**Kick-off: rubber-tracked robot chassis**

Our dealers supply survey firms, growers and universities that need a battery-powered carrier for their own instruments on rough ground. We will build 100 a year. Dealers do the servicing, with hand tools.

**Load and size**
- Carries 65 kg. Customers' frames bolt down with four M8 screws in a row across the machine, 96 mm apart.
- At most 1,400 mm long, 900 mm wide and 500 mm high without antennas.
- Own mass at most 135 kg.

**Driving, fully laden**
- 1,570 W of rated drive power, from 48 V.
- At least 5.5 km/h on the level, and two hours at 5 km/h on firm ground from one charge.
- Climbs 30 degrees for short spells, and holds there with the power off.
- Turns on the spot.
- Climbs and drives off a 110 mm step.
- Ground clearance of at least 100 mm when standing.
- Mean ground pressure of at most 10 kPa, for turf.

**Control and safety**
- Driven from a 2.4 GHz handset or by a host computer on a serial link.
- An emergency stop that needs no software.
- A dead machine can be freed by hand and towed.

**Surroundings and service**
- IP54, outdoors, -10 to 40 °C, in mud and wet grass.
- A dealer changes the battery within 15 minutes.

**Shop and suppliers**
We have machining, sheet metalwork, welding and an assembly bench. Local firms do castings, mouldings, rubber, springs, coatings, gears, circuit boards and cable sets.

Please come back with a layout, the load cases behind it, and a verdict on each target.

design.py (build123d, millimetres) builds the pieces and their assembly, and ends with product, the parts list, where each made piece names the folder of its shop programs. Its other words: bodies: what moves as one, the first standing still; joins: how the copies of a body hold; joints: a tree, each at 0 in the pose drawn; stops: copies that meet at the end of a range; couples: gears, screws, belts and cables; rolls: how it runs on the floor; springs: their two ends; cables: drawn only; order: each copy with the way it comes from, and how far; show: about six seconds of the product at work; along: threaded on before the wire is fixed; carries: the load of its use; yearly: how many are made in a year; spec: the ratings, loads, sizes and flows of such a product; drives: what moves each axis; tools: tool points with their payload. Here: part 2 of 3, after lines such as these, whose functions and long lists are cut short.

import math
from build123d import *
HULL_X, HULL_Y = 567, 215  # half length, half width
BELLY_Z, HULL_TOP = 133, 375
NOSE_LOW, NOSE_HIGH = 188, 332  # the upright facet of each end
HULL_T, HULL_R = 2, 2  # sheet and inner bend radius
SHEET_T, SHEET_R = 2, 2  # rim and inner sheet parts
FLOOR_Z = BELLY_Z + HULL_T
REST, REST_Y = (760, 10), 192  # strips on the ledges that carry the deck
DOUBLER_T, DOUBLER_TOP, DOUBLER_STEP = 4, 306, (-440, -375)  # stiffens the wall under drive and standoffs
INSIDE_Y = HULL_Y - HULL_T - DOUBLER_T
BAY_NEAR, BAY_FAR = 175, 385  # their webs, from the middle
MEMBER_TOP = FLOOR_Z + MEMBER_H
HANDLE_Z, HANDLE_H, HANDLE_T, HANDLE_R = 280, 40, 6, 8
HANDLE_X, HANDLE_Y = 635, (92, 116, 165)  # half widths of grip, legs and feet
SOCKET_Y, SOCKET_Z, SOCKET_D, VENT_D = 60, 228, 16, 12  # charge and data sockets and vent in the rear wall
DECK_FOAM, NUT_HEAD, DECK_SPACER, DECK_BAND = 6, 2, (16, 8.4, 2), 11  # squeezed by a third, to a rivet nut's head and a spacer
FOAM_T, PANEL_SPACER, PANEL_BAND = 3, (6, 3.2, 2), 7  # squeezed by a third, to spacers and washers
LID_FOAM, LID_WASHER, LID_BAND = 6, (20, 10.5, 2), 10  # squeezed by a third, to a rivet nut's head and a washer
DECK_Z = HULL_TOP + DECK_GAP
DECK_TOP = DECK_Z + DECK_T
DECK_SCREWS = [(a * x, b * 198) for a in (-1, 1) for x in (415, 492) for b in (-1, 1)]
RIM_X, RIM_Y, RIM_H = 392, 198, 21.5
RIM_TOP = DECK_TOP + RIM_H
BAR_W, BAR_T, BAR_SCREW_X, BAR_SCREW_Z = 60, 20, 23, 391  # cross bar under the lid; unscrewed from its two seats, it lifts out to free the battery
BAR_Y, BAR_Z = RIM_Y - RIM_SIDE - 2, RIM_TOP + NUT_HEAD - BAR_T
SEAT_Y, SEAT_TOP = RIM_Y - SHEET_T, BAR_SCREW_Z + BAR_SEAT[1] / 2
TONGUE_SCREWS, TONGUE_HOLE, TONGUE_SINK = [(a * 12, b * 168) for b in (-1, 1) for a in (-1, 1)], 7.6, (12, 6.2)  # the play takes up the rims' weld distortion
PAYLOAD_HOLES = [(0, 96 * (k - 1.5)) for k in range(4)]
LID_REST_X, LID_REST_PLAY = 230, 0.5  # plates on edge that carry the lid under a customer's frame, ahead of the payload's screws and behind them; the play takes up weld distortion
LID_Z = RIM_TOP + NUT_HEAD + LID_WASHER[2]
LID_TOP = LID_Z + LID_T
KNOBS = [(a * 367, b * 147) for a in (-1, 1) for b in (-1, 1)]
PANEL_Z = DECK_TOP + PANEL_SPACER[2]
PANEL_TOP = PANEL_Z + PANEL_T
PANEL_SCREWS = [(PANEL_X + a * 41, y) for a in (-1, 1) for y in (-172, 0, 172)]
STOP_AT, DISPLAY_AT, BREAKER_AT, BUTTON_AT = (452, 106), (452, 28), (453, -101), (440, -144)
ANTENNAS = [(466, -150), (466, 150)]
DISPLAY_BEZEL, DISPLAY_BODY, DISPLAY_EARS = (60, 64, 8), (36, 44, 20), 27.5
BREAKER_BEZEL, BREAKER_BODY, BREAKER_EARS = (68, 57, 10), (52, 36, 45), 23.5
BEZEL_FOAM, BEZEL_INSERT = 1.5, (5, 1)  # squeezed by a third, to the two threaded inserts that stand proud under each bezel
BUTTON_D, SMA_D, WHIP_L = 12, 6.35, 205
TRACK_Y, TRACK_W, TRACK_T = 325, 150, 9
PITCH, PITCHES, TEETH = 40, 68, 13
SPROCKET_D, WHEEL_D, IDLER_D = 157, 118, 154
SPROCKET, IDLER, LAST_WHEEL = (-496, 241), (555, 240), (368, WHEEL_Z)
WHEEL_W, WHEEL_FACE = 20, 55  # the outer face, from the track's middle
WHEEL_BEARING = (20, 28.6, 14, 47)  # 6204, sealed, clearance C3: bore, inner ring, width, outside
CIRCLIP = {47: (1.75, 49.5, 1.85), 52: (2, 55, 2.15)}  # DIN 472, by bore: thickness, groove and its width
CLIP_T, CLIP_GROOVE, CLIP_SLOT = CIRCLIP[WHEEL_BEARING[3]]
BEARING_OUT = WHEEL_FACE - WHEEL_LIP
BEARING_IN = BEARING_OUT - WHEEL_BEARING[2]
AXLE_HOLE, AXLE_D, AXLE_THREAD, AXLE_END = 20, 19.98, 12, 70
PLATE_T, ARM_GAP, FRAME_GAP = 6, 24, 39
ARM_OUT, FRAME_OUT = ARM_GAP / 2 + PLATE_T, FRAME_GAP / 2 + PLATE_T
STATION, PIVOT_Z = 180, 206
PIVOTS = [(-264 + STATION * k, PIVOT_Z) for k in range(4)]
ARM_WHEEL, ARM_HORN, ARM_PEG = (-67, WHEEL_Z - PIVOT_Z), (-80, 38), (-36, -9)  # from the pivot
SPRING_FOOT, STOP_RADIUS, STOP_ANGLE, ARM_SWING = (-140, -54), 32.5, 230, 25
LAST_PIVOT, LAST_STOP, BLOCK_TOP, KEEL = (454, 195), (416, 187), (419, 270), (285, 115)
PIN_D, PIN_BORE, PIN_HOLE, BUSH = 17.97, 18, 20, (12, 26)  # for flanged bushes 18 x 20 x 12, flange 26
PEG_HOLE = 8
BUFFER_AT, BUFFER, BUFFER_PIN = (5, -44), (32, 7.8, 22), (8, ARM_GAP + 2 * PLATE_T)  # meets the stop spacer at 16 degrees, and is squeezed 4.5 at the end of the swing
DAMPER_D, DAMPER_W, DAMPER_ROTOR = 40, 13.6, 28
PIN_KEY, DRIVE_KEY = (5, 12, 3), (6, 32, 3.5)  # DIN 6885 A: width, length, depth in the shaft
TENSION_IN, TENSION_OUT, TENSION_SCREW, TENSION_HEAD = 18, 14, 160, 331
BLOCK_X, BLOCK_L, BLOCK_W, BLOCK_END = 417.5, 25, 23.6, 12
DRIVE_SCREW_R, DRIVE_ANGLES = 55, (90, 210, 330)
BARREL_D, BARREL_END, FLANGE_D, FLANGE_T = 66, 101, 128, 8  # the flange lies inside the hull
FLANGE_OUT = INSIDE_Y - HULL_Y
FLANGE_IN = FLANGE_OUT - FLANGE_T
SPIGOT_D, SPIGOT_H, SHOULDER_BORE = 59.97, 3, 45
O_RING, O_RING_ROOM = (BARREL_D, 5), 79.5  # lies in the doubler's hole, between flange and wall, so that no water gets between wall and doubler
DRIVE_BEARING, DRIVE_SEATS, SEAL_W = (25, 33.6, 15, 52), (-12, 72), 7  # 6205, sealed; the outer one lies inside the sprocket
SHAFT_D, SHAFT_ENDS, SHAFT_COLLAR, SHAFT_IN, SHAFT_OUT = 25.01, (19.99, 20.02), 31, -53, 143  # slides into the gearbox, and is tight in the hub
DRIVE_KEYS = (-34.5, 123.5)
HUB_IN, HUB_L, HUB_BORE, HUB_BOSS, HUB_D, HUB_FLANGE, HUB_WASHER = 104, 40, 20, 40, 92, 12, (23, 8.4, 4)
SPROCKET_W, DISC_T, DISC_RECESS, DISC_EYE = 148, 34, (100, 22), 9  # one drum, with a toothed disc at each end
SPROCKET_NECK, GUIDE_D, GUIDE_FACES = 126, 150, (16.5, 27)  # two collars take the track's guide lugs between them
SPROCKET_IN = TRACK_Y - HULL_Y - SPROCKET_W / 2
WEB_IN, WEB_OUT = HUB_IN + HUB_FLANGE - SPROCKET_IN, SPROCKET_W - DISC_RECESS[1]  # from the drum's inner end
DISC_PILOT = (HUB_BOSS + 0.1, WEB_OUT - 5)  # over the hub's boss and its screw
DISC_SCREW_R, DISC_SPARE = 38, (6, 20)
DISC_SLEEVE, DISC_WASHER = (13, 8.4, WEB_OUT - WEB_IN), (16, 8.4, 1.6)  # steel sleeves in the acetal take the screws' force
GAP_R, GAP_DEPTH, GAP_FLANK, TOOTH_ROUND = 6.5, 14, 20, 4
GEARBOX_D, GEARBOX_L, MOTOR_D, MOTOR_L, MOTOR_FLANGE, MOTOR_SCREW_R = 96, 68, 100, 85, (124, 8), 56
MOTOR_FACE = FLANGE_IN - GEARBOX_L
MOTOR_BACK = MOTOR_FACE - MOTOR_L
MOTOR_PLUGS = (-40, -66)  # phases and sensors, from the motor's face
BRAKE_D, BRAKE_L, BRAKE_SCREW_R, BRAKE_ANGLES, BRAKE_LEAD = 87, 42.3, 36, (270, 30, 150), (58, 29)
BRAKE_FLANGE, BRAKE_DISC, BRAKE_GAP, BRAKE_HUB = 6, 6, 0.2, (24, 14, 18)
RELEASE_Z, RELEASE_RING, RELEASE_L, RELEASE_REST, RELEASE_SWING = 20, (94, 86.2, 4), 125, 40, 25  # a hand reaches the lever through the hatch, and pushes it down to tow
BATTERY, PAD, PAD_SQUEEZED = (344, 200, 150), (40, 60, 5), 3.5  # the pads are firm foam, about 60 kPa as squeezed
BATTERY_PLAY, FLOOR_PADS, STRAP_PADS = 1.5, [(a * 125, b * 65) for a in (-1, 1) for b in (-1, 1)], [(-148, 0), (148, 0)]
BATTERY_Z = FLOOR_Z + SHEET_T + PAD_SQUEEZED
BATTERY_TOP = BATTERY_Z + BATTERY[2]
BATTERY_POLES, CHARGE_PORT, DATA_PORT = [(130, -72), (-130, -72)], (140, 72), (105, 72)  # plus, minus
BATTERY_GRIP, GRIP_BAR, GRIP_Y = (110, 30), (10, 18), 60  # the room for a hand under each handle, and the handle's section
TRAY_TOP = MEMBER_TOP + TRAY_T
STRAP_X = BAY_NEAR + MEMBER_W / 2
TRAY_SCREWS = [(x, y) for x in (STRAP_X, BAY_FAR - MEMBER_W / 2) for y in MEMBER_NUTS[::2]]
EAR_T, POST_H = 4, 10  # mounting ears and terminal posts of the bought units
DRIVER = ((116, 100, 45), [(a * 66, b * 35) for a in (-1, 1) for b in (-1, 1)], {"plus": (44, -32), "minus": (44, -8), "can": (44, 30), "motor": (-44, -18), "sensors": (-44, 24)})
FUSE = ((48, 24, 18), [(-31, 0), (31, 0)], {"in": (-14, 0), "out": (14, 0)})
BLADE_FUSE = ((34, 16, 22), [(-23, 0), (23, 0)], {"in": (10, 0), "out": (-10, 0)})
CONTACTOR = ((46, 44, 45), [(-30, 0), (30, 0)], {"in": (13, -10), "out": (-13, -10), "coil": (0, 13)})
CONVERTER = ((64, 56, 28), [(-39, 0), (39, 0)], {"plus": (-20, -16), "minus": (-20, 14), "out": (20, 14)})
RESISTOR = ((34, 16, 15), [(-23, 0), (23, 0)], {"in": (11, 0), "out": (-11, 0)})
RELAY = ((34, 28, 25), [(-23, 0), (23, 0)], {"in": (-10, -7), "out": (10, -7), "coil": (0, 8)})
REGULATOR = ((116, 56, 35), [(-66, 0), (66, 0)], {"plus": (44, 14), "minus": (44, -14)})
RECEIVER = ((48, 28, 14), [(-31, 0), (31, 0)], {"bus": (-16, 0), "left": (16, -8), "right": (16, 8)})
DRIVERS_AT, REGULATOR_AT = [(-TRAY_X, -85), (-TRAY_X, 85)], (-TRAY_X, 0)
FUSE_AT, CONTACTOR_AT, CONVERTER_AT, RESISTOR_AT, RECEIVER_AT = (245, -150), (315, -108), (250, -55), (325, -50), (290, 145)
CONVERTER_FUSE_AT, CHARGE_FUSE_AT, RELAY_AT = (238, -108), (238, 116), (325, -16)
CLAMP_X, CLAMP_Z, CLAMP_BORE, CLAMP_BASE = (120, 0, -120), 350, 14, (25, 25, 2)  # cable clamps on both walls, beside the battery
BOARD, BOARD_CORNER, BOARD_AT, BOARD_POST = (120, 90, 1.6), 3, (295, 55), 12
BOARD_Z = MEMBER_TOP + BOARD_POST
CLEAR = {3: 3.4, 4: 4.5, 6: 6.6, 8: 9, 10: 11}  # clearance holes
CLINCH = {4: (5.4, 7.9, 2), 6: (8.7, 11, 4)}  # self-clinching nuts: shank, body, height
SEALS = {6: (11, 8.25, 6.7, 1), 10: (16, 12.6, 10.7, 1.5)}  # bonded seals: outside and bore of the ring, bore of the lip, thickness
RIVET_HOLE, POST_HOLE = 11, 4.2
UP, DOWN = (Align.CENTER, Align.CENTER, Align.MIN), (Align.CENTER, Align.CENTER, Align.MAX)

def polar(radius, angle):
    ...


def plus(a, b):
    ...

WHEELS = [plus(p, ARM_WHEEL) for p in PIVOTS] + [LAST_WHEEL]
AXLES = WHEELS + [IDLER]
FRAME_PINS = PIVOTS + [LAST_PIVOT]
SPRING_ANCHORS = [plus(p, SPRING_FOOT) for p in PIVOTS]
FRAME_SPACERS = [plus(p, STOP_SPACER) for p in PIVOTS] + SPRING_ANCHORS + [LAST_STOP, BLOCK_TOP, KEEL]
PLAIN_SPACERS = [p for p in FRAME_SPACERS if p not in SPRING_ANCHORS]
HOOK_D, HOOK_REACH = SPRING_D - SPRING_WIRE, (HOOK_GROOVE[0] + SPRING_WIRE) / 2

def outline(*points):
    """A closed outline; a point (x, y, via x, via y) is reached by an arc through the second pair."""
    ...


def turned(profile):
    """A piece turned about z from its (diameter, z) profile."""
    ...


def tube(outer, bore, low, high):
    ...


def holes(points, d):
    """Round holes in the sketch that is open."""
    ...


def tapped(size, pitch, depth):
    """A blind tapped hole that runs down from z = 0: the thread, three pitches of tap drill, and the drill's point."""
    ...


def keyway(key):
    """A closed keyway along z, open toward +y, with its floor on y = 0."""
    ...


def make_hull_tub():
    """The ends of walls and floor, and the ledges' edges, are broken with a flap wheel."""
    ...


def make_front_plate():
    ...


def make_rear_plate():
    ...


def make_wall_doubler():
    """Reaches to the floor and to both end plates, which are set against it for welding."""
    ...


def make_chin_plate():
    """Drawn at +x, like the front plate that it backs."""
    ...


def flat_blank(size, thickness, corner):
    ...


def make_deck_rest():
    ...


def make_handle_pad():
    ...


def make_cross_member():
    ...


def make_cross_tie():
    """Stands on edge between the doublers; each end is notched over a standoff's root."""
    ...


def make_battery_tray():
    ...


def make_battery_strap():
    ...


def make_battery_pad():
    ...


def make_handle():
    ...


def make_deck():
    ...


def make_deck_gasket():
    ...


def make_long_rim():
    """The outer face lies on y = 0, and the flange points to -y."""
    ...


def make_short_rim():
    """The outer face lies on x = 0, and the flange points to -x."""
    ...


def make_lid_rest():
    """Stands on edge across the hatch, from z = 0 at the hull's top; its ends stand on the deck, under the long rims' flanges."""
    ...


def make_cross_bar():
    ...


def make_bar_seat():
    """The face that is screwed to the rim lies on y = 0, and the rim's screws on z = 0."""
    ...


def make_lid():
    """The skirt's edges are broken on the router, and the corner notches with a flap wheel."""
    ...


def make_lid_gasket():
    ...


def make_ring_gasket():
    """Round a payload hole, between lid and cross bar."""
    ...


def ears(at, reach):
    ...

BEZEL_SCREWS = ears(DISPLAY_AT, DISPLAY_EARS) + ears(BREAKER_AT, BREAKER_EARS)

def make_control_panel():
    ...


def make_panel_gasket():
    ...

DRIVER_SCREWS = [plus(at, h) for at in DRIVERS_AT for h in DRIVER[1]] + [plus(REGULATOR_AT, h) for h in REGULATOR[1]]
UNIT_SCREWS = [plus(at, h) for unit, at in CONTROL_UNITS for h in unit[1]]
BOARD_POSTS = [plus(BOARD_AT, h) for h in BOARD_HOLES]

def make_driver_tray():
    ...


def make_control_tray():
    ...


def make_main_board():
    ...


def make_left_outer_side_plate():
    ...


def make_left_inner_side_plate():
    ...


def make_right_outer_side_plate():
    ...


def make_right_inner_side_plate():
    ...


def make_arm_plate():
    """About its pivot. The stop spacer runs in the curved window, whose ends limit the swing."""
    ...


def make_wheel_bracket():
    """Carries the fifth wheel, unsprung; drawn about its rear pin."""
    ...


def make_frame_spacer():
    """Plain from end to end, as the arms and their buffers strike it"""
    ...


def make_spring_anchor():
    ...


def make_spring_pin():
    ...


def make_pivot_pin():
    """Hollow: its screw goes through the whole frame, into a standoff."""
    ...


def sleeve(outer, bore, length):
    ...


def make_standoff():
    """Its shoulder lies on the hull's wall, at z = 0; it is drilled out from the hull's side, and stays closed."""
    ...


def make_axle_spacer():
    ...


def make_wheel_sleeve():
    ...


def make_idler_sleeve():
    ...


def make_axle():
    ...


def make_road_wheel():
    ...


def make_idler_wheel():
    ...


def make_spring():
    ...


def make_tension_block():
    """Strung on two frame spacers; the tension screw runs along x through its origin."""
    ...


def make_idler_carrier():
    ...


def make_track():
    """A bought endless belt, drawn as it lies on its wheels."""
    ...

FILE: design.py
def sprocket_outline():
    centre = SPROCKET_D / 2 - GAP_DEPTH + GAP_R
    root = plus((centre, 0), polar(GAP_R, 90 + GAP_FLANK))
    mouth = plus(root, polar(GAP_DEPTH, GAP_FLANK))
    with BuildSketch(mode=Mode.PRIVATE) as teeth:
        Circle(SPROCKET_D / 2)
        with PolarLocations(0, TEETH, start_angle=180):
            add(outline(mouth, root, (root[0], -root[1], centre - GAP_R, 0), (mouth[0], -mouth[1])), mode=Mode.SUBTRACT)
        fillet([v for v in teeth.vertices() if math.hypot(v.X, v.Y) > SPROCKET_D / 2 - 0.01 and abs(v.Y) > 1], TOOTH_ROUND)
    return teeth.face()


DISC_TURN = Rot(0, 0, -90)  # the sprocket is drawn a quarter turn from where it sits
SLEEVE_HOLE = DISC_SLEEVE[0] - 0.09
SLEEVES_AT, SPARES_AT = [[polar(DISC_SCREW_R, a + turn) for a in DRIVE_ANGLES] for turn in (90, 30)]
GUIDES = [(SPROCKET_W / 2 - GUIDE_FACES[1], SPROCKET_W / 2 - GUIDE_FACES[0]), (SPROCKET_W / 2 + GUIDE_FACES[0], SPROCKET_W / 2 + GUIDE_FACES[1])]


def sprocket_drum(rim):
    """Its inner end lies on z = 0, and is bored out to go over the bearing housing; rim is the outline of the two discs."""
    recess, (pilot, floor) = DISC_RECESS[0], DISC_PILOT
    with BuildPart() as drum:
        with BuildSketch(Plane.XY, Plane.XY.offset(SPROCKET_W - DISC_T)):
            add(rim)
        extrude(amount=DISC_T)
        Cylinder(SPROCKET_NECK / 2, SPROCKET_W, align=UP)
        with Locations(*[(0, 0, low) for low, _ in GUIDES]):
            Cylinder(GUIDE_D / 2, GUIDE_FACES[1] - GUIDE_FACES[0], align=UP)
        add(turned([(0, 0), (recess, 0), (recess, WEB_IN), (pilot + 2, WEB_IN), (pilot, WEB_IN + 1), (pilot, floor), (DISC_EYE, floor), (DISC_EYE, WEB_OUT),
                    (recess, WEB_OUT), (recess, SPROCKET_W), (0, SPROCKET_W)]), mode=Mode.SUBTRACT)
    return drum.part


def make_sprocket():
    with BuildPart() as sprocket:
        add(sprocket_drum(sprocket_outline()))
        with Locations(*[(x, y, WEB_OUT) for x, y in SLEEVES_AT]):
            Hole(SLEEVE_HOLE / 2, DISC_SLEEVE[2])
        with Locations(*[(x, y, WEB_OUT) for x, y in SPARES_AT]):
            Hole(DISC_SPARE[0] / 2, DISC_SPARE[1])
    return sprocket.part


def make_sprocket_sleeve():
    return sleeve(*DISC_SLEEVE)


HUB_KEYWAY = HUB_BORE / 2 + 2.8  # DIN 6885


def make_sprocket_hub():
    with BuildPart() as hub:
        add(turned([(HUB_BORE + 1, 0), (HUB_D - 1, 0), (HUB_D, 0.5), (HUB_D, HUB_FLANGE - 0.5), (HUB_D - 1, HUB_FLANGE), (HUB_BOSS, HUB_FLANGE), (HUB_BOSS, HUB_L - 1), (HUB_BOSS - 2, HUB_L),
                    (HUB_BORE, HUB_L), (HUB_BORE, 0.5)]))
        Box(DRIVE_KEY[0], HUB_KEYWAY, HUB_L, align=(Align.CENTER, Align.MIN, Align.MIN), mode=Mode.SUBTRACT)
        with Locations(*[polar(DISC_SCREW_R, a) for a in DRIVE_ANGLES]):
            Hole(4)  # tapped M8; a puller goes into them too
    return hub.part


HOUSING_BORE = DRIVE_BEARING[3]
HOUSING_CLIP = DRIVE_SEATS[1] + DRIVE_BEARING[2] + 0.2  # leaves the bearings their end play


def make_bearing_housing():
    back, (_, groove, slot) = FLANGE_IN - SPIGOT_H, CIRCLIP[HOUSING_BORE]
    with BuildPart() as housing:
        add(turned([(SHOULDER_BORE, back), (SPIGOT_D - 1, back), (SPIGOT_D, back + 0.5), (SPIGOT_D, FLANGE_IN), (FLANGE_D, FLANGE_IN), (FLANGE_D, FLANGE_OUT), (BARREL_D, FLANGE_OUT),
                    (BARREL_D, BARREL_END - 1), (BARREL_D - 2, BARREL_END), (HOUSING_BORE + 1, BARREL_END), (HOUSING_BORE, BARREL_END - 0.8), (HOUSING_BORE, HOUSING_CLIP + slot),
                    (groove, HOUSING_CLIP + slot), (groove, HOUSING_CLIP), (HOUSING_BORE, HOUSING_CLIP), (HOUSING_BORE, DRIVE_SEATS[0]), (SHOULDER_BORE, DRIVE_SEATS[0])]))
        with Locations(*[polar(DRIVE_SCREW_R, a) for a in DRIVE_ANGLES]):
            Hole(CLEAR[10] / 2)
    return housing.part


SHAFT_THREAD = 17
SHAFT_STEPS = [(SHAFT_ENDS[0] - 2, SHAFT_IN), (SHAFT_ENDS[0], SHAFT_IN + 1), (SHAFT_ENDS[0], DRIVE_SEATS[0] - 1), (SHAFT_D - 1, DRIVE_SEATS[0] - 1), (SHAFT_D, DRIVE_SEATS[0] - 0.5),
               (SHAFT_D, DRIVE_SEATS[0] + DRIVE_BEARING[2]), (SHAFT_COLLAR, DRIVE_SEATS[0] + DRIVE_BEARING[2]), (SHAFT_COLLAR, DRIVE_SEATS[1]), (SHAFT_D, DRIVE_SEATS[1]),
               (SHAFT_D, HUB_IN - 1.5), (SHAFT_D - 1, HUB_IN), (SHAFT_ENDS[1], HUB_IN), (SHAFT_ENDS[1], SHAFT_OUT - 1), (SHAFT_ENDS[1] - 2, SHAFT_OUT)]


def make_drive_shaft():
    with BuildPart() as shaft:
        add(turned([(0, SHAFT_IN), *SHAFT_STEPS, (0, SHAFT_OUT)]))
        with Locations(*[(0, HUB_BORE / 2 - DRIVE_KEY[2], z) for z in DRIVE_KEYS]):
            add(keyway(DRIVE_KEY), mode=Mode.SUBTRACT)
        with Locations((0, 0, SHAFT_OUT)):
            add(tapped(8, 1.25, SHAFT_THREAD), mode=Mode.SUBTRACT)
    return shaft.part


# ================================================================ standard parts
CAP_HEADS = {3: (5.5, 2.5), 4: (7, 3), 6: (10, 5), 8: (13, 6), 10: (16, 8)}  # ISO 4762: head, key
BUTTON_HEADS = {3: (5.7, 1.65, 2), 8: (14, 4.4, 5)}  # ISO 7380: head, height, key
RIVET_NUT_HEAD, RIVET_THREAD = 16, (-3.9, -16.5)
STOP_D, STOP_COLLAR, STOP_HEAD, STOP_RISE, STOP_TRAVEL, STOP_DEEP = 22, (38, 20), (42, 21), 46, 5, 47
STOP_SEAL, STOP_RECESS = (30, STOP_D, 1.25), (33, 1)  # under the collar, squeezed by a fifth
KNOB_D, KNOB_H, KNOB_HUB, KNOB_BUSH, KNOB_STUD, KNOB_CAP = 42, 22, (19, 11), (14, 12), 20, (20, 1.5)


def socket_screw(size, length, profile, key):
    height = max(z for _, z in profile)
    with BuildPart() as screw:
        add(turned([(0, -length), (0.85 * size, -length), (size, 0.075 * size - length), (size, 0), *profile, (0, height)]))
        with BuildSketch(Plane.XY.offset(height)):
            RegularPolygon(key / 2, 6, major_radius=False)
        extrude(amount=-0.55 * height, mode=Mode.SUBTRACT)
    return screw.part


def make_cap_screw(size, length):
    head, key = CAP_HEADS[size]
    return socket_screw(size, length, [(head, 0), (head, 0.9 * size), (0.89 * head, size)], key)


def make_button_screw(size, length):
    head, height, key = BUTTON_HEADS[size]
    return socket_screw(size, length, [(head, 0), (head, 0.15 * height), (0.88 * head, 0.45 * height), (0.68 * head, 0.77 * height), (0.43 * head, height)], key)


def make_nut(size, flats, height):
    with BuildPart() as nut:
        with BuildSketch():
            RegularPolygon(flats / 2, 6, major_radius=False)
            Circle(size / 2, mode=Mode.SUBTRACT)
        extrude(amount=height)
    return nut.part


def make_hex_screw(size, length, flats, height):
    with BuildPart() as screw:
        add(make_nut(size, flats, height))
        add(turned([(0, -length), (0.8 * size, -length), (size, 0.1 * size - length), (size, height), (0, height)]))
    return screw.part


def make_axle_nut():
    """DIN 6923 M12; the teeth under its flange are left off"""
    with BuildPart() as nut:
        add(make_nut(AXLE_THREAD, 18, 12))
        Cone(29.3, 8.55, 12, align=UP, mode=Mode.INTERSECT)
        add(turned([(AXLE_THREAD, 0), (26, 0), (26, 1.8), (17.9, 3.6), (AXLE_THREAD, 3.6)]))
    return nut.part


def make_rivet_nut():
    """Closed-ended, as set in 2 mm sheet; the collar that folds out under the sheet is left off"""
    start = RIVET_THREAD[0]
    return turned([(9, NUT_HEAD), (RIVET_NUT_HEAD, NUT_HEAD), (RIVET_NUT_HEAD, 0), (10.9, 0), (10.9, -17.6), (10.1, -18), (0, -18), (0, -16.5), (8, -16.5), (8, start), (9, start)])


def make_washer(size):
    """Outside, bore and thickness."""
    return tube(*size[:2], 0, size[2])


def make_seal_ring(size):
    outside, web, _, t = SEALS[size]
    return tube(outside, web, 0, t)


def make_seal_lip(size):
    """The rubber in a bonded seal, which stands out of the ring on both sides until the screw is tight."""
    _, web, bore, t = SEALS[size]
    half = [(bore, 0.3 * t), (bore + (web - bore) / 4, -0.15 * t), ((bore + web) / 2, -0.15 * t), (web, 0)]
    return turned(half + [(d, t - z) for d, z in half[::-1]])


def make_dowel(d, length):
    return turned([(0, 0), (0.8 * d, 0), (d, 0.8), (d, length - 0.8), (0.8 * d, length), (0, length)])


def make_cable_clamp():
    """Its adhesive base lies on z = 0, and the cables run along x; the loop's catch is left off"""
    with BuildPart() as clamp:
        add(flat_blank(CLAMP_BASE[:2], CLAMP_BASE[2], 2))
        with BuildSketch(Plane.YZ):
            with Locations((0, CLAMP_BASE[2] + CLAMP_BORE / 2 + 0.5)):
                Circle(CLAMP_BORE / 2 + 1.5)
                Circle(CLAMP_BORE / 2, mode=Mode.SUBTRACT)
        extrude(amount=4, both=True)
    return clamp.part


def make_clinch_nut(size):
    shank, body, height = CLINCH[size]
    return turned([(size, -0.9), (shank, -0.9), (shank, 0), (body, 0), (body, height), (size, height)])


def make_bush():
    length, flange = BUSH
    return turned([(PIN_BORE, 1 - length), (PIN_HOLE - 0.4, 1 - length), (PIN_HOLE, 1.6 - length), (PIN_HOLE, 0), (flange, 0), (flange, 1), (PIN_BORE, 1)])


def make_inner_ring(bearing):
    bore, ring, width, _ = bearing
    return turned([(bore + 1.2, 0), (ring, 0), (ring, width), (bore + 1.2, width), (bore, width - 0.6), (bore, 0.6)])


def make_outer_ring(bearing):
    """With the balls and the two seals, which lie a little below its faces."""
    _, ring, width, outside = bearing
    race, gap = outside - 6.5, ring + 0.2
    return turned([(gap, 0.3), (race, 0.3), (race, 0), (outside - 1.2, 0), (outside, 0.6), (outside, width - 0.6), (outside - 1.2, width), (race, width), (race, width - 0.3), (gap, width - 0.3)])


def make_circlip(bore):
    thickness, groove, _ = CIRCLIP[bore]
    outer = groove / 2
    with BuildPart() as ring:
        with BuildSketch():
            Circle(outer)
            with Locations((0, -0.9)):
                Circle(outer - 3.5, mode=Mode.SUBTRACT)
            with Locations((-6.3, 4.15 - outer), (6.3, 4.15 - outer)):
                Circle(2.8)
                Circle(1.25, mode=Mode.SUBTRACT)  # for the pliers
            Rectangle(6.8, groove, align=(Align.CENTER, Align.MAX), mode=Mode.SUBTRACT)
        extrude(amount=thickness)
    return ring.part


def make_shaft_seal():
    """The air side lies on z = 0: dust lip, sealing lip and rubber-covered case."""
    d, case = DRIVE_BEARING[0], HOUSING_BORE
    return turned([(case - 1, 0), (case, 0.7), (case, SEAL_W - 0.7), (case - 1, SEAL_W), (case - 5, SEAL_W), (case - 5, 2), (d + 5, 2), (d + 5, 6.6), (d + 3, 6.6),
                   (d, 5.2), (d, 4.8), (d + 3, 2), (d, 0.7), (d, 0.3), (d + 3, 0)])


def make_o_ring():
    with BuildPart() as ring:
        Torus(sum(O_RING) / 2, O_RING[1] / 2)
    return ring.part


def make_key(key):
    """DIN 6885 A, along x, standing on z = 0."""
    with BuildPart() as bar:
        with BuildSketch():
            SlotOverall(key[1], key[0])
        extrude(amount=key[0])
        chamfer(bar.faces().filter_by(Plane.XY).edges(), 0.3)
    return bar.part


def make_knob():
    with BuildPart() as knob:
        with BuildSketch(Plane.XY.offset(KNOB_HUB[1])) as star:
            Circle(KNOB_D / 2)
            with PolarLocations(KNOB_D * 0.56, 6):
                Circle(KNOB_D * 0.17, mode=Mode.SUBTRACT)
            fillet(star.vertices(), KNOB_D * 0.07)
        extrude(amount=KNOB_H - KNOB_HUB[1])
        fillet(knob.faces().sort_by(Axis.Z)[-1].edges(), 2)
        with Locations((0, 0, KNOB_H)):
            Cone(KNOB_CAP[0] / 2, KNOB_CAP[0] / 2 - KNOB_CAP[1], KNOB_CAP[1], align=UP)
        Cone(KNOB_HUB[0] / 2, KNOB_HUB[0] / 2 + 2, KNOB_HUB[1], align=UP)
        Cylinder(KNOB_BUSH[0] / 2, KNOB_BUSH[1], align=UP, mode=Mode.SUBTRACT)
    return knob.part


def make_knob_stud():
    return turned([(0, -KNOB_STUD), (6.5, -KNOB_STUD), (8, 0.75 - KNOB_STUD), (8, 0), (KNOB_BUSH[0], 0), KNOB_BUSH, (0, KNOB_BUSH[1])])


# ================================================================ bought units: outsides only
def keyed_bore(d, key, depth, low, high):
    with BuildPart() as bore:
        with BuildSketch(Plane.XY.offset(low)):
            Circle(d / 2)
            Rectangle(key, d / 2 + depth, align=(Align.CENTER, Align.MIN))
        extrude(amount=high - low)
    return bore.part


def make_damper_case():
    """A vane damper round the pivot; the pegs of its arm stand in both arm plates."""
    with BuildPart() as case:
        with BuildSketch():
            Circle(DAMPER_D / 2)
            SlotCenterPoint((ARM_PEG[0] / 2, ARM_PEG[1] / 2), ARM_PEG, 14)
            holes([(0, 0)], DAMPER_ROTOR + 0.1)
        extrude(amount=DAMPER_W / 2, both=True)
        with Locations(ARM_PEG):
            Cylinder(6, ARM_GAP - 0.2)
            Cylinder(PEG_HOLE / 2 - 0.03, ARM_GAP + PLATE_T)
    return case.part


def make_damper_rotor():
    with BuildPart() as rotor:
        Cylinder(DAMPER_ROTOR / 2, DAMPER_W)
        add(keyed_bore(PIN_BORE, PIN_KEY[0], 2.3, -DAMPER_W, DAMPER_W), mode=Mode.SUBTRACT)
    return rotor.part


MOTOR_ANGLES = (30, 150, 270)
INPUT_END = MOTOR_FACE + 26


def make_gearbox_case():
    flange, seat = FLANGE_IN - 18, MOTOR_FACE + 14
    with BuildPart() as case:
        add(turned([(60, FLANGE_IN - 0.5), (61, FLANGE_IN), (FLANGE_D, FLANGE_IN), (FLANGE_D, flange), (GEARBOX_D, flange), (GEARBOX_D, seat), (MOTOR_FLANGE[0], seat), (MOTOR_FLANGE[0], MOTOR_FACE), (70, MOTOR_FACE),
                    (70, MOTOR_FACE + 3.5), (32.1, MOTOR_FACE + 3.5), (32.1, MOTOR_FACE + 12), (80.1, MOTOR_FACE + 12), (80.1, flange), (45.1, flange), (45.1, FLANGE_IN - SPIGOT_H - 0.5), (60, FLANGE_IN - SPIGOT_H - 0.5)]))
        with Locations(*[(*polar(DRIVE_SCREW_R, a), FLANGE_IN) for a in DRIVE_ANGLES]):
            Hole(5, 18)
        with Locations(*[(*polar(MOTOR_SCREW_R, a), seat) for a in MOTOR_ANGLES]):
            Hole(3, 14)
    return case.part


def make_gearbox_output():
    """The planet carrier, with a hollow keyed output."""
    face, flange = FLANGE_IN - SPIGOT_H - 1, FLANGE_IN - 18.2
    with BuildPart() as carrier:
        add(turned([(0, INPUT_END + 0.5), (80, INPUT_END + 0.5), (80, flange), (45, flange), (45, face), (0, face)]))
        add(keyed_bore(HUB_BORE, DRIVE_KEY[0], 2.8, SHAFT_IN - 1, face), mode=Mode.SUBTRACT)
    return carrier.part


def make_gearbox_input():
    with BuildPart() as sun:
        add(turned([(0, MOTOR_FACE + 4), (32, MOTOR_FACE + 4), (32, MOTOR_FACE + 12.2), (50, MOTOR_FACE + 12.2), (50, INPUT_END), (0, INPUT_END)]))
        add(keyed_bore(14, 5, 2.3, MOTOR_FACE, INPUT_END - 1), mode=Mode.SUBTRACT)
    return sun.part


def make_motor_stator():
    flange = MOTOR_FACE - MOTOR_FLANGE[1]
    with BuildPart() as stator:
        add(turned([(17.1, MOTOR_FACE + 3), (69.97, MOTOR_FACE + 3), (69.97, MOTOR_FACE), (MOTOR_FLANGE[0], MOTOR_FACE), (MOTOR_FLANGE[0], flange), (MOTOR_D, flange), (MOTOR_D, MOTOR_BACK + 1), (MOTOR_D - 2, MOTOR_BACK),
                    (17.1, MOTOR_BACK), (17.1, MOTOR_BACK + 22), (55, MOTOR_BACK + 22), (55, MOTOR_FACE - 14), (17.1, MOTOR_FACE - 14)]))
        with BuildSketch(Plane.XZ.offset(3 - MOTOR_D / 2)):  # sockets for the phases and for Hall sensors and encoder
            for z, d in zip(MOTOR_PLUGS, (20, 14)):
                with Locations((0, MOTOR_FACE + z)):
                    Circle(d / 2)
        extrude(amount=-3 - POST_H)
        with Locations(*[(*polar(MOTOR_SCREW_R, a), MOTOR_FACE) for a in MOTOR_ANGLES]):
            Hole(CLEAR[6] / 2, MOTOR_FLANGE[1])
        with Locations(*[(*polar(BRAKE_SCREW_R, a), MOTOR_BACK) for a in BRAKE_ANGLES]):
            Cylinder(2, 12, align=UP, mode=Mode.SUBTRACT)
    return stator.part


def make_motor_rotor():
    """With the keys of both its shaft ends."""
    with BuildPart() as rotor:
        add(turned([(0, MOTOR_BACK), (17, MOTOR_BACK), (17, MOTOR_BACK + 22.2), (54, MOTOR_BACK + 22.2), (54, MOTOR_FACE - 14.2), (17, MOTOR_FACE - 14.2), (17, MOTOR_FACE + 3), (0, MOTOR_FACE + 3)]))
        add(keyed_bore(13.99, 4.98, 2, MOTOR_FACE + 3, INPUT_END - 2))
        add(keyed_bore(13.99, 4.98, 2, MOTOR_BACK - BRAKE_FLANGE - BRAKE_HUB[2], MOTOR_BACK))
    return rotor.part


def make_brake_body():
    """Steel flange, armature plate, coil, spacer sleeves and the stub of the leads, as released; it bolts to the motor at z = 0."""
    eye, armature, waist, coil = BRAKE_HUB[0] + 1, BRAKE_FLANGE + BRAKE_DISC + BRAKE_GAP, BRAKE_D - 1, RELEASE_Z + RELEASE_RING[2] + 0.1
    with BuildPart() as body:
        add(tube(BRAKE_D, eye, 0, BRAKE_FLANGE))
        add(turned([(eye, armature), (BRAKE_D, armature), (BRAKE_D, RELEASE_Z - 0.1), (waist, RELEASE_Z - 0.1), (waist, coil), (BRAKE_D, coil), (BRAKE_D, BRAKE_L - 0.9), (BRAKE_D - 1.8, BRAKE_L), (eye, BRAKE_L)]))
        with Locations(*[polar(BRAKE_SCREW_R, a) for a in BRAKE_ANGLES]):
            Cylinder(4, armature + 1, align=UP)
            Cylinder(2.15, BRAKE_L, align=UP, mode=Mode.SUBTRACT)
        with Locations((0, BRAKE_LEAD[0], BRAKE_LEAD[1])):
            Box(6, 18, 4, align=(Align.CENTER, Align.MAX, Align.CENTER))
    return body.part


def make_brake_disc():
    hub, bore, length = BRAKE_HUB
    with BuildPart() as disc:
        Cylinder(31, BRAKE_DISC, align=UP)
        Cylinder(hub / 2, length, align=UP)
        add(keyed_bore(bore, 5, 2.3, 0, length), mode=Mode.SUBTRACT)
    return disc.part


def make_brake_lever():
    """A cam ring round the brake, which lifts the armature and stays so; its arm points along x."""
    ring, bore, thickness = RELEASE_RING
    with BuildPart() as lever:
        with BuildSketch():
            Circle(ring / 2)
            with Locations((RELEASE_L / 2, 0)):
                SlotOverall(RELEASE_L, 14)
            holes([(0, 0)], bore)
        extrude(amount=thickness / 2, both=True)
    return lever.part


def make_unit(unit, fins=0):
    """A cased electric unit on mounting ears, with its terminals and plugs on top."""
    (length, width, height), mounts, terminals = unit
    with BuildPart() as case:
        with BuildSketch():
            RectangleRounded(length, width, 2)
        extrude(amount=height)
        with BuildSketch():
            RectangleRounded(2 * mounts[-1][0] + 10, min(2 * mounts[-1][1] + 14, width), 3)
            holes(mounts, CLEAR[4])
        extrude(amount=EAR_T)
        with Locations(*[(x, y, height) for x, y in terminals.values()]):
            Cylinder(min(width / 7, 6), POST_H, align=UP)
        if fins:
            with Locations((0, 0, height)), GridLocations(0, width / fins, 1, fins):
                Box(length / 2, 2, POST_H, align=UP)
    return case.part


def make_battery():
    with BuildPart() as pack:
        with BuildSketch():
            RectangleRounded(*BATTERY[:2], 8)
        extrude(amount=BATTERY[2])
        chamfer(pack.faces().filter_by(Plane.XY).edges(), 3)
        with Locations(*[(x, y, BATTERY[2]) for x, y in BATTERY_POLES + [CHARGE_PORT, DATA_PORT]]):
            Cylinder(9, POST_H, align=UP)
        with BuildSketch(*[Plane.XZ.offset(s * GRIP_Y) for s in (-1, 1)]):
            (length, height), bar = BATTERY_GRIP, GRIP_BAR[0]
            with Locations((0, BATTERY[2])):
                RectangleRounded(length + 2 * bar, 2 * (height + bar), 2 * bar)
                RectangleRounded(length, 2 * height, bar, mode=Mode.SUBTRACT)
        extrude(amount=GRIP_BAR[1] / 2, both=True)
    return pack.part


def make_stop_body():
    (collar, high), (recess, deep) = STOP_COLLAR, STOP_RECESS
    return turned([(0, -13), (STOP_D, -13), (STOP_D, deep), (recess, deep), (recess, 0), (collar, 0), (collar, 6), (collar - 4, 8), (collar - 4, high - 1), (collar - 6, high), (20.3, high), (20.3, high - 7), (0, high - 7)])


def make_stop_head():
    head, high = STOP_HEAD
    with BuildPart() as mushroom:
        with Locations((0, 0, STOP_RISE)):
            Cylinder(head / 2, high, align=DOWN)
        fillet(mushroom.edges().group_by(Axis.Z)[-1], 6)
        fillet(mushroom.edges().group_by(Axis.Z)[0], 2)
        with Locations((0, 0, STOP_COLLAR[1] - 7 + STOP_TRAVEL)):
            Cylinder(10, high, align=UP)
    return mushroom.part


def make_stop_contacts():
    with BuildPart() as contacts:
        with Locations((0, 0, -13)):
            Box(29.5, 29.5, 6, align=DOWN)
            with GridLocations(10, 0, 2, 1):
                Box(9.7, 38, STOP_DEEP - 13, align=DOWN)
    return contacts.part


def bezel_unit(bezel, body, reach, window):
    """Drops into the panel from above, and is screwed from below; the window takes its glass or cover."""
    insert, proud = BEZEL_INSERT
    with BuildPart() as unit:
        with BuildSketch(Plane.XY.offset(proud)):
            RectangleRounded(*bezel[:2], 2)
        extrude(amount=bezel[2] - proud)
        chamfer(unit.faces().sort_by(Axis.Z)[-1].edges(), 1)
        with Locations((0, 0, proud)):
            Box(*body[:2], body[2] + proud, align=DOWN)
        with Locations((0, 0, bezel[2])):
            Box(*window, 2, align=DOWN, mode=Mode.SUBTRACT)
        with Locations(*ears((0, 0), reach)):
            Cylinder(insert / 2, proud, align=UP)
            Cylinder(1.5, 6, align=UP, mode=Mode.SUBTRACT)
    return unit.part


def bezel_gasket(bezel, body, reach):
    """Comes with its unit, and runs round the cut-out and both screws."""
    with BuildPart() as gasket:
        with BuildSketch():
            RectangleRounded(*bezel[:2], 2)
            Rectangle(*body[:2], mode=Mode.SUBTRACT)
            holes(ears((0, 0), reach), BEZEL_INSERT[0])
        extrude(amount=BEZEL_FOAM)
    return gasket.part


DISPLAY_GLASS, BREAKER_COVER, BREAKER_GUARD = (30, 46), (46, 38), 18


def make_display():
    with BuildPart() as display:
        add(bezel_unit(DISPLAY_BEZEL, DISPLAY_BODY, DISPLAY_EARS, DISPLAY_GLASS))
        add(make_display_glass(), mode=Mode.SUBTRACT)
    return display.part


def make_display_glass():
    with BuildPart() as glass:
        with Locations((0, 0, DISPLAY_BEZEL[2])):
            Box(*DISPLAY_GLASS, 2, align=DOWN)
        with Locations((0, 0, DISPLAY_BEZEL[2] - 2)):
            Box(*plus(DISPLAY_GLASS, (3, 3)), 1, align=DOWN)  # its rim lies under the bezel
    return glass.part


def make_breaker():
    return bezel_unit(BREAKER_BEZEL, BREAKER_BODY, BREAKER_EARS, BREAKER_COVER)


def make_breaker_toggle():
    with BuildPart() as toggle:
        with BuildSketch(Plane.XZ):
            z = BREAKER_BEZEL[2] - 2
            add(outline((-18, z), (18, z), (18, z + 14), (10, z + 14), (-18, z + 7)))
        extrude(amount=14, both=True)
    return toggle.part


def make_breaker_cover():
    with BuildPart() as cover:
        with Locations((0, 0, BREAKER_BEZEL[2] - 2)):
            Box(*BREAKER_COVER, BREAKER_GUARD, align=UP)
            fillet(cover.faces().sort_by(Axis.Z)[-1].edges(), 3)
            Box(BREAKER_COVER[0] - 3, BREAKER_COVER[1] - 3, BREAKER_GUARD - 2, align=UP, mode=Mode.SUBTRACT)
    return cover.part


def make_bulkhead(thread, flange, front, back):
    """A round part for a panel hole: a flange with its seal in front of z = 0, and a thread behind."""
    return turned([(0, -back), (thread, -back), (thread, 0), (flange, 0), (flange, 0.7 * front), (flange - 2, front), (0, front)])


SMA_BASE, SMA_BACK, BUTTON_BACK, SOCKET_BACK = 7, 10, 20, 18

def make_antenna_socket():
    return turned([(0, -SMA_BACK), (SMA_D, -SMA_BACK), (SMA_D, 0), (15, 0), (15, SMA_BASE), (SMA_D, SMA_BASE), (SMA_D, SMA_BASE + 6), (0, SMA_BASE + 6)])


def make_antenna():
    with BuildPart() as whip:
        add(turned([(SMA_D, 0), (17, 0), (17, 22), (16, 24), (16, 48), (15, 52), (11.5, WHIP_L), (0, WHIP_L), (0, 7), (SMA_D, 7)]))
        fillet(whip.edges().group_by(Axis.Z)[-1], 4)
    return whip.part


# ================================================================ places
SIDES = (-1, 1)  # left, right


def across(at, y, way=-1):
    """At (x, z) and y, with the piece's z along y; with way -1, a flat drawing stands as it is seen from the left."""
    return Location(Plane((at[0], y, at[1]), x_dir=(1, 0, 0), z_dir=(0, way, 0)))


def pair(points, reach, way=1):
    """For each side and point, the outer and then the inner place, so far from the track's middle; z points away from it (1) or toward it (-1)."""
    return [across(p, s * (TRACK_Y + end * reach), s * end * way) for s in SIDES for p in points for end in (1, -1)]


def plates(points, gap):
    """For each side and point, the outer and then the inner of two flat plates."""
    return [across(p, s * (TRACK_Y + end * (gap + PLATE_T) / 2) + PLATE_T / 2) for s in SIDES for p in points for end in (1, -1)]


def middle(points, shift=0):
    return [across(p, s * TRACK_Y + shift) for s in SIDES for p in points]


def drive(*places):
    """Places in the frame of each drive: z outward from the hull's wall, y up."""
    return [Location(Plane((SPROCKET[0], s * HULL_Y, SPROCKET[1]), x_dir=(-s, 0, 0), z_dir=(0, s, 0))) * p for s in SIDES for p in places]


def circle(radius, angles, z, flip=0):
    return [Location((*polar(radius, a), z), (flip, 0, 0)) for a in angles]


def level(points, z, flip=0):
    return [Location((x, y, z), (flip, 0, 0)) for x, y in points]


def rear_wall(ys, x=HULL_X):
    return [Location(Plane((x, y, SOCKET_Z), z_dir=(1, 0, 0))) for y in ys]


def spring_ends(side, pivot):
    way = (Vector(ARM_HORN) - Vector(SPRING_FOOT)).normalized() * -HOOK_REACH
    return [(pivot[0] + p[0] + k * way.X, side * TRACK_Y, pivot[1] + p[1] + k * way.Y) for p, k in ((SPRING_FOOT, 1), (ARM_HORN, -1))]


MEMBERS = [(-BAY_FAR, 0), (-BAY_NEAR, 180), (BAY_NEAR, 0), (BAY_FAR, 180)]
MEMBER_SCREWS = [(end * x, y) for end in (-1, 1) for x, y in TRAY_SCREWS]
STRAP_SCREWS = [(-STRAP_X, 0), (STRAP_X, 0)]
HORNS = [plus(p, ARM_HORN) for p in PIVOTS]
BAR_SCREWS = [across((a * BAR_SCREW_X, BAR_SCREW_Z), s * RIM_Y, s) for s in SIDES for a in (-1, 1)]
SIDE_PLATES = plates([(0, 0)], FRAME_GAP)
BUFFERS = [plus(p, BUFFER_AT) for p in PIVOTS]
RELEASE_Y = HULL_Y + MOTOR_BACK - RELEASE_Z - RELEASE_RING[2] / 2
IN_KEYWAY = Location(Plane((0, 0, 0), x_dir=(0, 0, 1), z_dir=(0, 1, 0)))
BACK = (0, 180, 0)  # turns a piece to face the other way, with y still up

if __name__ == "__main__":
    def copies(shape, places):
        return [place * shape for place in places]

    assembly = Compound(children=[
        Location() * make_hull_tub(),  # Hull tub-1
        Rot(0, 0, 180) * make_front_plate(),  # Front plate-1
        Rot(0, 0, 180) * make_chin_plate(),  # Chin plate-1
        Location() * make_rear_plate(),  # Rear plate-1
        *copies(make_wall_doubler(), [across((0, 0), s * (INSIDE_Y + DOUBLER_T / 2) + DOUBLER_T / 2) for s in SIDES]),  # Wall doubler
        *copies(make_cross_member(), [Location((x, 0, FLOOR_Z), (0, 0, a)) for x, a in MEMBERS]),  # Cross member
        Location(Plane((PIVOTS[0][0] - DOUBLER_T / 2, 0, PIVOT_Z), x_dir=(0, 1, 0), z_dir=(1, 0, 0))) * make_cross_tie(),  # Cross tie-1
        Pos(0, 0, FLOOR_Z) * make_battery_tray(),  # Battery tray-1
        Pos(HULL_X, 0, HANDLE_Z) * make_handle(),  # Handle-1
        *copies(make_handle_pad(), [Location(Plane((HULL_X - HULL_T - DOUBLER_T, s * sum(HANDLE_Y[1:]) / 2, (NOSE_LOW + NOSE_HIGH) / 2), x_dir=(0, 1, 0), z_dir=(1, 0, 0))) for s in SIDES]),  # Handle pad
        *copies(make_deck_rest(), level([(0, s * REST_Y) for s in SIDES], HULL_TOP)),  # Deck rest
        *copies(make_rivet_nut(), level(DECK_SCREWS, HULL_TOP) + level(KNOBS, RIM_TOP)),  # Rivet nut
        *copies(make_clinch_nut(6), level(MEMBER_SCREWS + STRAP_SCREWS, MEMBER_TOP - SHEET_T, 180)),  # Clinch nut M6
        Pos(0, 0, HULL_TOP) * make_deck_gasket(),  # Deck gasket-1
        *copies(make_washer(DECK_SPACER), level(DECK_SCREWS, HULL_TOP + NUT_HEAD)),  # Deck spacer
        Pos(0, 0, DECK_Z) * make_deck(),  # Deck-1
        *copies(make_button_screw(8, 20), level(DECK_SCREWS, DECK_TOP)),  # Deck screw, thread lock
        *copies(make_long_rim(), [Rot(0, 0, a) * Pos(0, RIM_Y, DECK_TOP) for a in (180, 0)]),  # Long rim
        *copies(make_short_rim(), [Rot(0, 0, a) * Pos(RIM_X, 0, DECK_TOP) for a in (180, 0)]),  # Short rim
        *copies(make_lid_rest(), [Location(Plane((s * LID_REST_X - DOUBLER_T / 2, 0, HULL_TOP), x_dir=(0, 1, 0), z_dir=(1, 0, 0))) for s in SIDES]),  # Lid rest
        Pos(0, 0, BAR_Z) * make_cross_bar(),  # Cross bar-1
        *copies(make_bar_seat(), [Rot(0, 0, a) * Pos(0, SEAT_Y, BAR_SCREW_Z) for a in (180, 0)]),  # Bar seat
        *copies(make_cap_screw(6, 16), level(TONGUE_SCREWS, BAR_Z + BAR_T - TONGUE_SINK[1])),  # Tongue screw, nylon patch
        *copies(make_seal_ring(6), BAR_SCREWS),  # Bar seal ring
        *copies(make_seal_lip(6), BAR_SCREWS),  # Bar seal lip
        *copies(make_cap_screw(6, 16), [place * Pos(0, 0, SEALS[6][-1]) for place in BAR_SCREWS]),  # Bar screw, thread lock
        Pos(0, 0, RIM_TOP) * make_lid_gasket(),  # Lid gasket-1
        *copies(make_ring_gasket(), level(PAYLOAD_HOLES, LID_Z - FOAM_T)),  # Ring gasket
        *copies(make_washer(LID_WASHER), level(KNOBS + PAYLOAD_HOLES, LID_Z - LID_WASHER[2])),  # Lid washer
        Pos(0, 0, LID_TOP) * make_lid(),  # Lid-1
        *copies(make_knob(), level(KNOBS, LID_TOP)),  # Star knob
        *copies(make_knob_stud(), level(KNOBS, LID_TOP)),  # Knob stud

        Pos(0, 0, DECK_TOP) * make_panel_gasket(),  # Panel gasket-1
        *copies(make_washer(PANEL_SPACER), level(PANEL_SCREWS, DECK_TOP)),  # Panel spacer
        Pos(0, 0, PANEL_Z) * make_control_panel(),  # Control panel-1
        *copies(make_button_screw(3, 8), level(PANEL_SCREWS, PANEL_TOP)),  # Panel screw, thread lock
        *copies(make_button_screw(3, 8), level(BEZEL_SCREWS, PANEL_Z, 180)),  # Bezel screw, nylon patch
        Pos(*STOP_AT, PANEL_TOP) * make_stop_body(),  # Emergency stop body-1
        Pos(*STOP_AT, PANEL_TOP) * make_stop_head(),  # Emergency stop head-1
        Pos(*STOP_AT, PANEL_TOP) * make_washer(STOP_SEAL),  # Emergency stop seal-1
        Pos(*STOP_AT, PANEL_Z - 6) * tube(29, STOP_D, 0, 6),  # Emergency stop nut-1
        Pos(*STOP_AT, PANEL_TOP) * make_stop_contacts(),  # Emergency stop contacts-1
        Pos(*DISPLAY_AT, PANEL_TOP) * make_display(),  # Battery display-1
        Pos(*DISPLAY_AT, PANEL_TOP) * make_display_glass(),  # Display glass-1
        Pos(*DISPLAY_AT, PANEL_TOP) * bezel_gasket(DISPLAY_BEZEL, DISPLAY_BODY, DISPLAY_EARS),  # Display gasket-1
        Pos(*BREAKER_AT, PANEL_TOP) * make_breaker(),  # Main breaker-1
        Pos(*BREAKER_AT, PANEL_TOP) * make_breaker_toggle(),  # Breaker toggle-1
        Pos(*BREAKER_AT, PANEL_TOP) * make_breaker_cover(),  # Breaker cover-1
        Pos(*BREAKER_AT, PANEL_TOP) * bezel_gasket(BREAKER_BEZEL, BREAKER_BODY, BREAKER_EARS),  # Breaker gasket-1
        Pos(*BUTTON_AT, PANEL_TOP) * make_bulkhead(BUTTON_D, 15, 2, BUTTON_BACK),  # Start button-1
        Pos(*BUTTON_AT, PANEL_Z - 3) * make_nut(BUTTON_D, 14, 3),  # Start button nut-1
        *copies(make_antenna_socket(), level(ANTENNAS, PANEL_TOP)),  # Antenna socket
        *copies(make_nut(SMA_D, 8, 2), level(ANTENNAS, PANEL_Z - 2)),  # Antenna nut
        *copies(make_antenna(), level(ANTENNAS, PANEL_TOP + SMA_BASE)),  # Antenna
        *copies(make_bulkhead(SOCKET_D, 22, 14, SOCKET_BACK), rear_wall([SOCKET_Y])),  # Charge socket
        *copies(make_bulkhead(SOCKET_D, 22, 12, SOCKET_BACK), rear_wall([-SOCKET_Y])),  # Data socket
        *copies(make_nut(SOCKET_D, 19, 3), rear_wall([SOCKET_Y, -SOCKET_Y], HULL_X - HULL_T - 3)),  # Socket nut
        *copies(make_bulkhead(VENT_D, 17, 7, 10), rear_wall([0])),  # Vent
        *copies(make_nut(VENT_D, 15, 3), rear_wall([0], HULL_X - HULL_T - 3)),  # Vent nut

        *copies(make_battery_pad(), level(FLOOR_PADS, FLOOR_Z + SHEET_T) + level(STRAP_PADS, BATTERY_TOP + PAD_SQUEEZED - PAD[2])),  # Battery pad
        Pos(0, 0, BATTERY_Z) * make_battery(),  # Battery-1
        Pos(0, 0, TRAY_TOP) * make_battery_strap(),  # Battery strap-1
        Pos(0, 0, MEMBER_TOP) * make_driver_tray(),  # Driver tray-1
        Pos(0, 0, MEMBER_TOP) * make_control_tray(),  # Control tray-1
        *copies(make_cap_screw(6, 12), level(MEMBER_SCREWS, TRAY_TOP) + level(STRAP_SCREWS, TRAY_TOP + SHEET_T)),  # Tray screw, thread lock
        *copies(make_clinch_nut(4), level(DRIVER_SCREWS + UNIT_SCREWS, MEMBER_TOP, 180)),  # Clinch nut M4
        *copies(make_cap_screw(4, 10), level(DRIVER_SCREWS + UNIT_SCREWS, TRAY_TOP + EAR_T)),  # Unit screw, nylon patch
        *copies(make_unit(DRIVER, fins=10), level(DRIVERS_AT, TRAY_TOP)),  # Motor driver
        Pos(*REGULATOR_AT, TRAY_TOP) * make_unit(REGULATOR, fins=7),  # Shunt regulator-1
        Pos(*FUSE_AT, TRAY_TOP) * make_unit(FUSE),  # Fuse-1
        Pos(*CONVERTER_FUSE_AT, TRAY_TOP) * make_unit(BLADE_FUSE),  # Converter fuse-1
        Pos(*CHARGE_FUSE_AT, TRAY_TOP) * make_unit(BLADE_FUSE),  # Charge fuse-1
        Pos(*CONTACTOR_AT, TRAY_TOP) * make_unit(CONTACTOR),  # Contactor-1
        Pos(*CONVERTER_AT, TRAY_TOP) * make_unit(CONVERTER, fins=7),  # Converter-1
        Pos(*RESISTOR_AT, TRAY_TOP) * make_unit(RESISTOR),  # Precharge resistor-1
        Pos(*RELAY_AT, TRAY_TOP) * make_unit(RELAY),  # Precharge relay-1
        Pos(*RECEIVER_AT, TRAY_TOP) * make_unit(RECEIVER),  # Radio receiver-1
        *copies(tube(POST_HOLE, 3, 0, BOARD_POST), level(BOARD_POSTS, MEMBER_TOP)),  # Board standoff
        Pos(*BOARD_AT, BOARD_Z) * make_main_board(),  # Main board-1
        *copies(make_button_screw(3, 8), level(BOARD_POSTS, BOARD_Z + BOARD[2])),  # Board screw, nylon patch
        *copies(make_cable_clamp(), [across((x, CLAMP_Z), s * (HULL_Y - HULL_T), -s) for s in SIDES for x in CLAMP_X]),  # Cable clamp

        *copies(make_bearing_housing(), drive(Location())),  # Bearing housing
        *copies(make_o_ring(), drive(Pos(0, 0, FLANGE_OUT + DOUBLER_T / 2))),  # Housing O-ring
        *copies(make_seal_ring(10), drive(*circle(DRIVE_SCREW_R, DRIVE_ANGLES, 0))),  # Drive seal ring
        *copies(make_seal_lip(10), drive(*circle(DRIVE_SCREW_R, DRIVE_ANGLES, 0))),  # Drive seal lip
        *copies(make_cap_screw(10, 30), drive(*circle(DRIVE_SCREW_R, DRIVE_ANGLES, SEALS[10][-1]))),  # Drive screw, thread lock
        *copies(make_gearbox_case(), drive(Location())),  # Gearbox case
        *copies(make_gearbox_output(), drive(Location())),  # Gearbox output
        *copies(make_gearbox_input(), drive(Location())),  # Gearbox input
        *copies(make_motor_stator(), drive(Location())),  # Motor stator
        *copies(make_motor_rotor(), drive(Location())),  # Motor rotor
        *copies(make_cap_screw(6, 20), drive(*circle(MOTOR_SCREW_R, MOTOR_ANGLES, MOTOR_FACE - MOTOR_FLANGE[1], 180))),  # Motor screw, thread lock
        *copies(make_brake_body(), drive(Location((0, 0, MOTOR_BACK), BACK))),  # Brake body
        *copies(make_brake_disc(), drive(Location((0, 0, MOTOR_BACK - BRAKE_FLANGE - BRAKE_GAP / 2), BACK))),  # Brake disc
        *copies(make_brake_lever(), [across(SPROCKET, s * RELEASE_Y) * Rot(0, 0, RELEASE_REST) for s in SIDES]),  # Brake lever
        *copies(make_hex_screw(4, 50, 7, 2.8), drive(*circle(BRAKE_SCREW_R, BRAKE_ANGLES, MOTOR_BACK - BRAKE_L, 180))),  # Brake screw, thread lock
        *copies(make_drive_shaft(), drive(Location())),  # Drive shaft
        *copies(make_key(DRIVE_KEY), drive(*[Pos(0, HUB_BORE / 2 - DRIVE_KEY[2], z) * IN_KEYWAY for z in DRIVE_KEYS])),  # Drive key
        *copies(make_inner_ring(DRIVE_BEARING), drive(*[Pos(0, 0, z) for z in DRIVE_SEATS])),  # Drive bearing inner ring
        *copies(make_outer_ring(DRIVE_BEARING), drive(*[Pos(0, 0, z) for z in DRIVE_SEATS])),  # Drive bearing outer ring
        *copies(make_circlip(HOUSING_BORE), drive(Pos(0, 0, HOUSING_CLIP + 0.05))),  # Housing circlip
        *copies(make_shaft_seal(), drive(Location((0, 0, BARREL_END - 1), BACK))),  # Shaft seal
        *copies(make_sprocket_hub(), drive(Pos(0, 0, HUB_IN))),  # Sprocket hub
        *copies(make_washer(HUB_WASHER), drive(Pos(0, 0, HUB_IN + HUB_L))),  # Hub washer
        *copies(make_cap_screw(8, 20), drive(Pos(0, 0, HUB_IN + HUB_L + HUB_WASHER[2]))),  # Hub screw, thread lock
        *copies(make_sprocket(), drive(Pos(0, 0, SPROCKET_IN) * DISC_TURN)),  # Sprocket
        *copies(make_sprocket_sleeve(), drive(*circle(DISC_SCREW_R, DRIVE_ANGLES, SPROCKET_IN + WEB_IN))),  # Sprocket sleeve
        *copies(make_washer(DISC_WASHER), drive(*circle(DISC_SCREW_R, DRIVE_ANGLES, SPROCKET_IN + WEB_OUT))),  # Sprocket washer
        *copies(make_cap_screw(8, 60), drive(*circle(DISC_SCREW_R, DRIVE_ANGLES, SPROCKET_IN + WEB_OUT + DISC_WASHER[2]))),  # Sprocket screw, thread lock
        *copies(make_track(), middle([(0, 0)])),  # Track

        SIDE_PLATES[0] * make_left_outer_side_plate(),  # Left outer side plate-1
        SIDE_PLATES[1] * make_left_inner_side_plate(),  # Left inner side plate-1
        SIDE_PLATES[2] * make_right_outer_side_plate(),  # Right outer side plate-1
        SIDE_PLATES[3] * make_right_inner_side_plate(),  # Right inner side plate-1
        *copies(make_frame_spacer(), middle(PLAIN_SPACERS)),  # Frame spacer
        *copies(make_spring_anchor(), middle(SPRING_ANCHORS)),  # Spring anchor
        *copies(make_cap_screw(8, 16), pair(FRAME_SPACERS, FRAME_OUT)),  # Frame screw, thread lock
        *copies(make_pivot_pin(), middle(FRAME_PINS)),  # Pivot pin
        *copies(make_cap_screw(8, 60), pair(FRAME_PINS, FRAME_OUT)[::2]),  # Pivot screw, thread lock
        *copies(make_standoff(), pair(FRAME_PINS, TRACK_Y - HULL_Y, -1)[1::2]),  # Standoff
        *copies(make_arm_plate(), plates(PIVOTS, ARM_GAP)),  # Arm plate
        *copies(make_wheel_bracket(), plates([LAST_PIVOT], ARM_GAP)),  # Wheel bracket
        *copies(make_bush(), pair(FRAME_PINS, ARM_OUT)),  # Pivot bush
        *copies(make_key(PIN_KEY), [p * Pos(0, PIN_BORE / 2 - PIN_KEY[2], 0) * IN_KEYWAY for p in middle(PIVOTS)]),  # Damper key
        *copies(make_damper_case(), middle(PIVOTS)),  # Damper case
        *copies(make_damper_rotor(), middle(PIVOTS)),  # Damper rotor
        *copies(make_dowel(*BUFFER_PIN), middle(BUFFERS, BUFFER_PIN[1] / 2)),  # Buffer pin
        *copies(make_washer(BUFFER), middle(BUFFERS, BUFFER[2] / 2)),  # Buffer
        *copies(make_spring_pin(), middle(HORNS)),  # Spring pin
        *copies(make_cap_screw(8, 16), pair(HORNS, ARM_OUT)),  # Arm screw, thread lock
        *copies(make_spring(), [Location(Plane(a, x_dir=(Vector(b) - Vector(a)).cross(Vector(0, 1, 0)), z_dir=Vector(b) - Vector(a))) for a, b in (spring_ends(s, p) for s in SIDES for p in PIVOTS)]),  # Spring
        *copies(make_axle(), middle(AXLES)),  # Axle
        *copies(make_axle_spacer(), middle(WHEELS, ARM_GAP / 2)),  # Axle spacer
        *copies(make_wheel_sleeve(), pair(WHEELS, ARM_OUT)),  # Wheel sleeve
        *copies(make_idler_sleeve(), pair([IDLER], FRAME_OUT)),  # Idler sleeve
        *copies(make_road_wheel(), pair(WHEELS, WHEEL_FACE - WHEEL_W)),  # Road wheel
        *copies(make_idler_wheel(), pair([IDLER], WHEEL_FACE - WHEEL_W)),  # Idler wheel
        *copies(make_inner_ring(WHEEL_BEARING), pair(AXLES, BEARING_IN)),  # Wheel bearing inner ring
        *copies(make_outer_ring(WHEEL_BEARING), pair(AXLES, BEARING_IN)),  # Wheel bearing outer ring
        *copies(make_circlip(WHEEL_BEARING[3]), pair(AXLES, BEARING_IN - CLIP_T - 0.05)),  # Wheel circlip
        *copies(make_axle_nut(), pair(AXLES, BEARING_OUT)),  # Axle nut, thread lock
        *copies(make_tension_block(), middle([(BLOCK_X, IDLER[1])])),  # Tension block
        *copies(make_idler_carrier(), middle([IDLER])),  # Idler carrier
        *copies(make_cap_screw(10, TENSION_SCREW), [Location((TENSION_HEAD, s * TRACK_Y, IDLER[1]), (0, -90, 0)) for s in SIDES]),  # Tension screw
    ])


# ================================================================ the product
def named(piece, *numbers):
    return [f"{piece}-{n}" for n in numbers]


def every(piece, count, first=1):
    return named(piece, *range(first, first + count))


def share(piece, count, side):
    """The copies of one side (0 left, 1 right), which has so many."""
    return every(piece, count, side * count + 1)


def put(names, way=None, travel=0, **more):
    return {"put": names if isinstance(names, list) else [names], **({"from": list(way), "travel": travel} if way else {}), **more}


def seals(name, count, side):
    """Ring and lip of each bonded seal of one side."""
    return [list(both) for both in zip(share(f"{name} seal ring", count, side), share(f"{name} seal lip", count, side))]


def made(folder, material, finish):
    return {"folder": folder, "material": material, "finish": finish}


def bought(name, material, finish, grams, *threads):
    return {"bought": name, "material": material, "finish": finish, "grams": grams, **({"threads": list(threads)} if threads else {})}


def thread(male, d, pitch, start, end, at=(0, 0)):
    return {"male": male, "d": d, "pitch": pitch, "from": [*at, start], "to": [*at, end]}
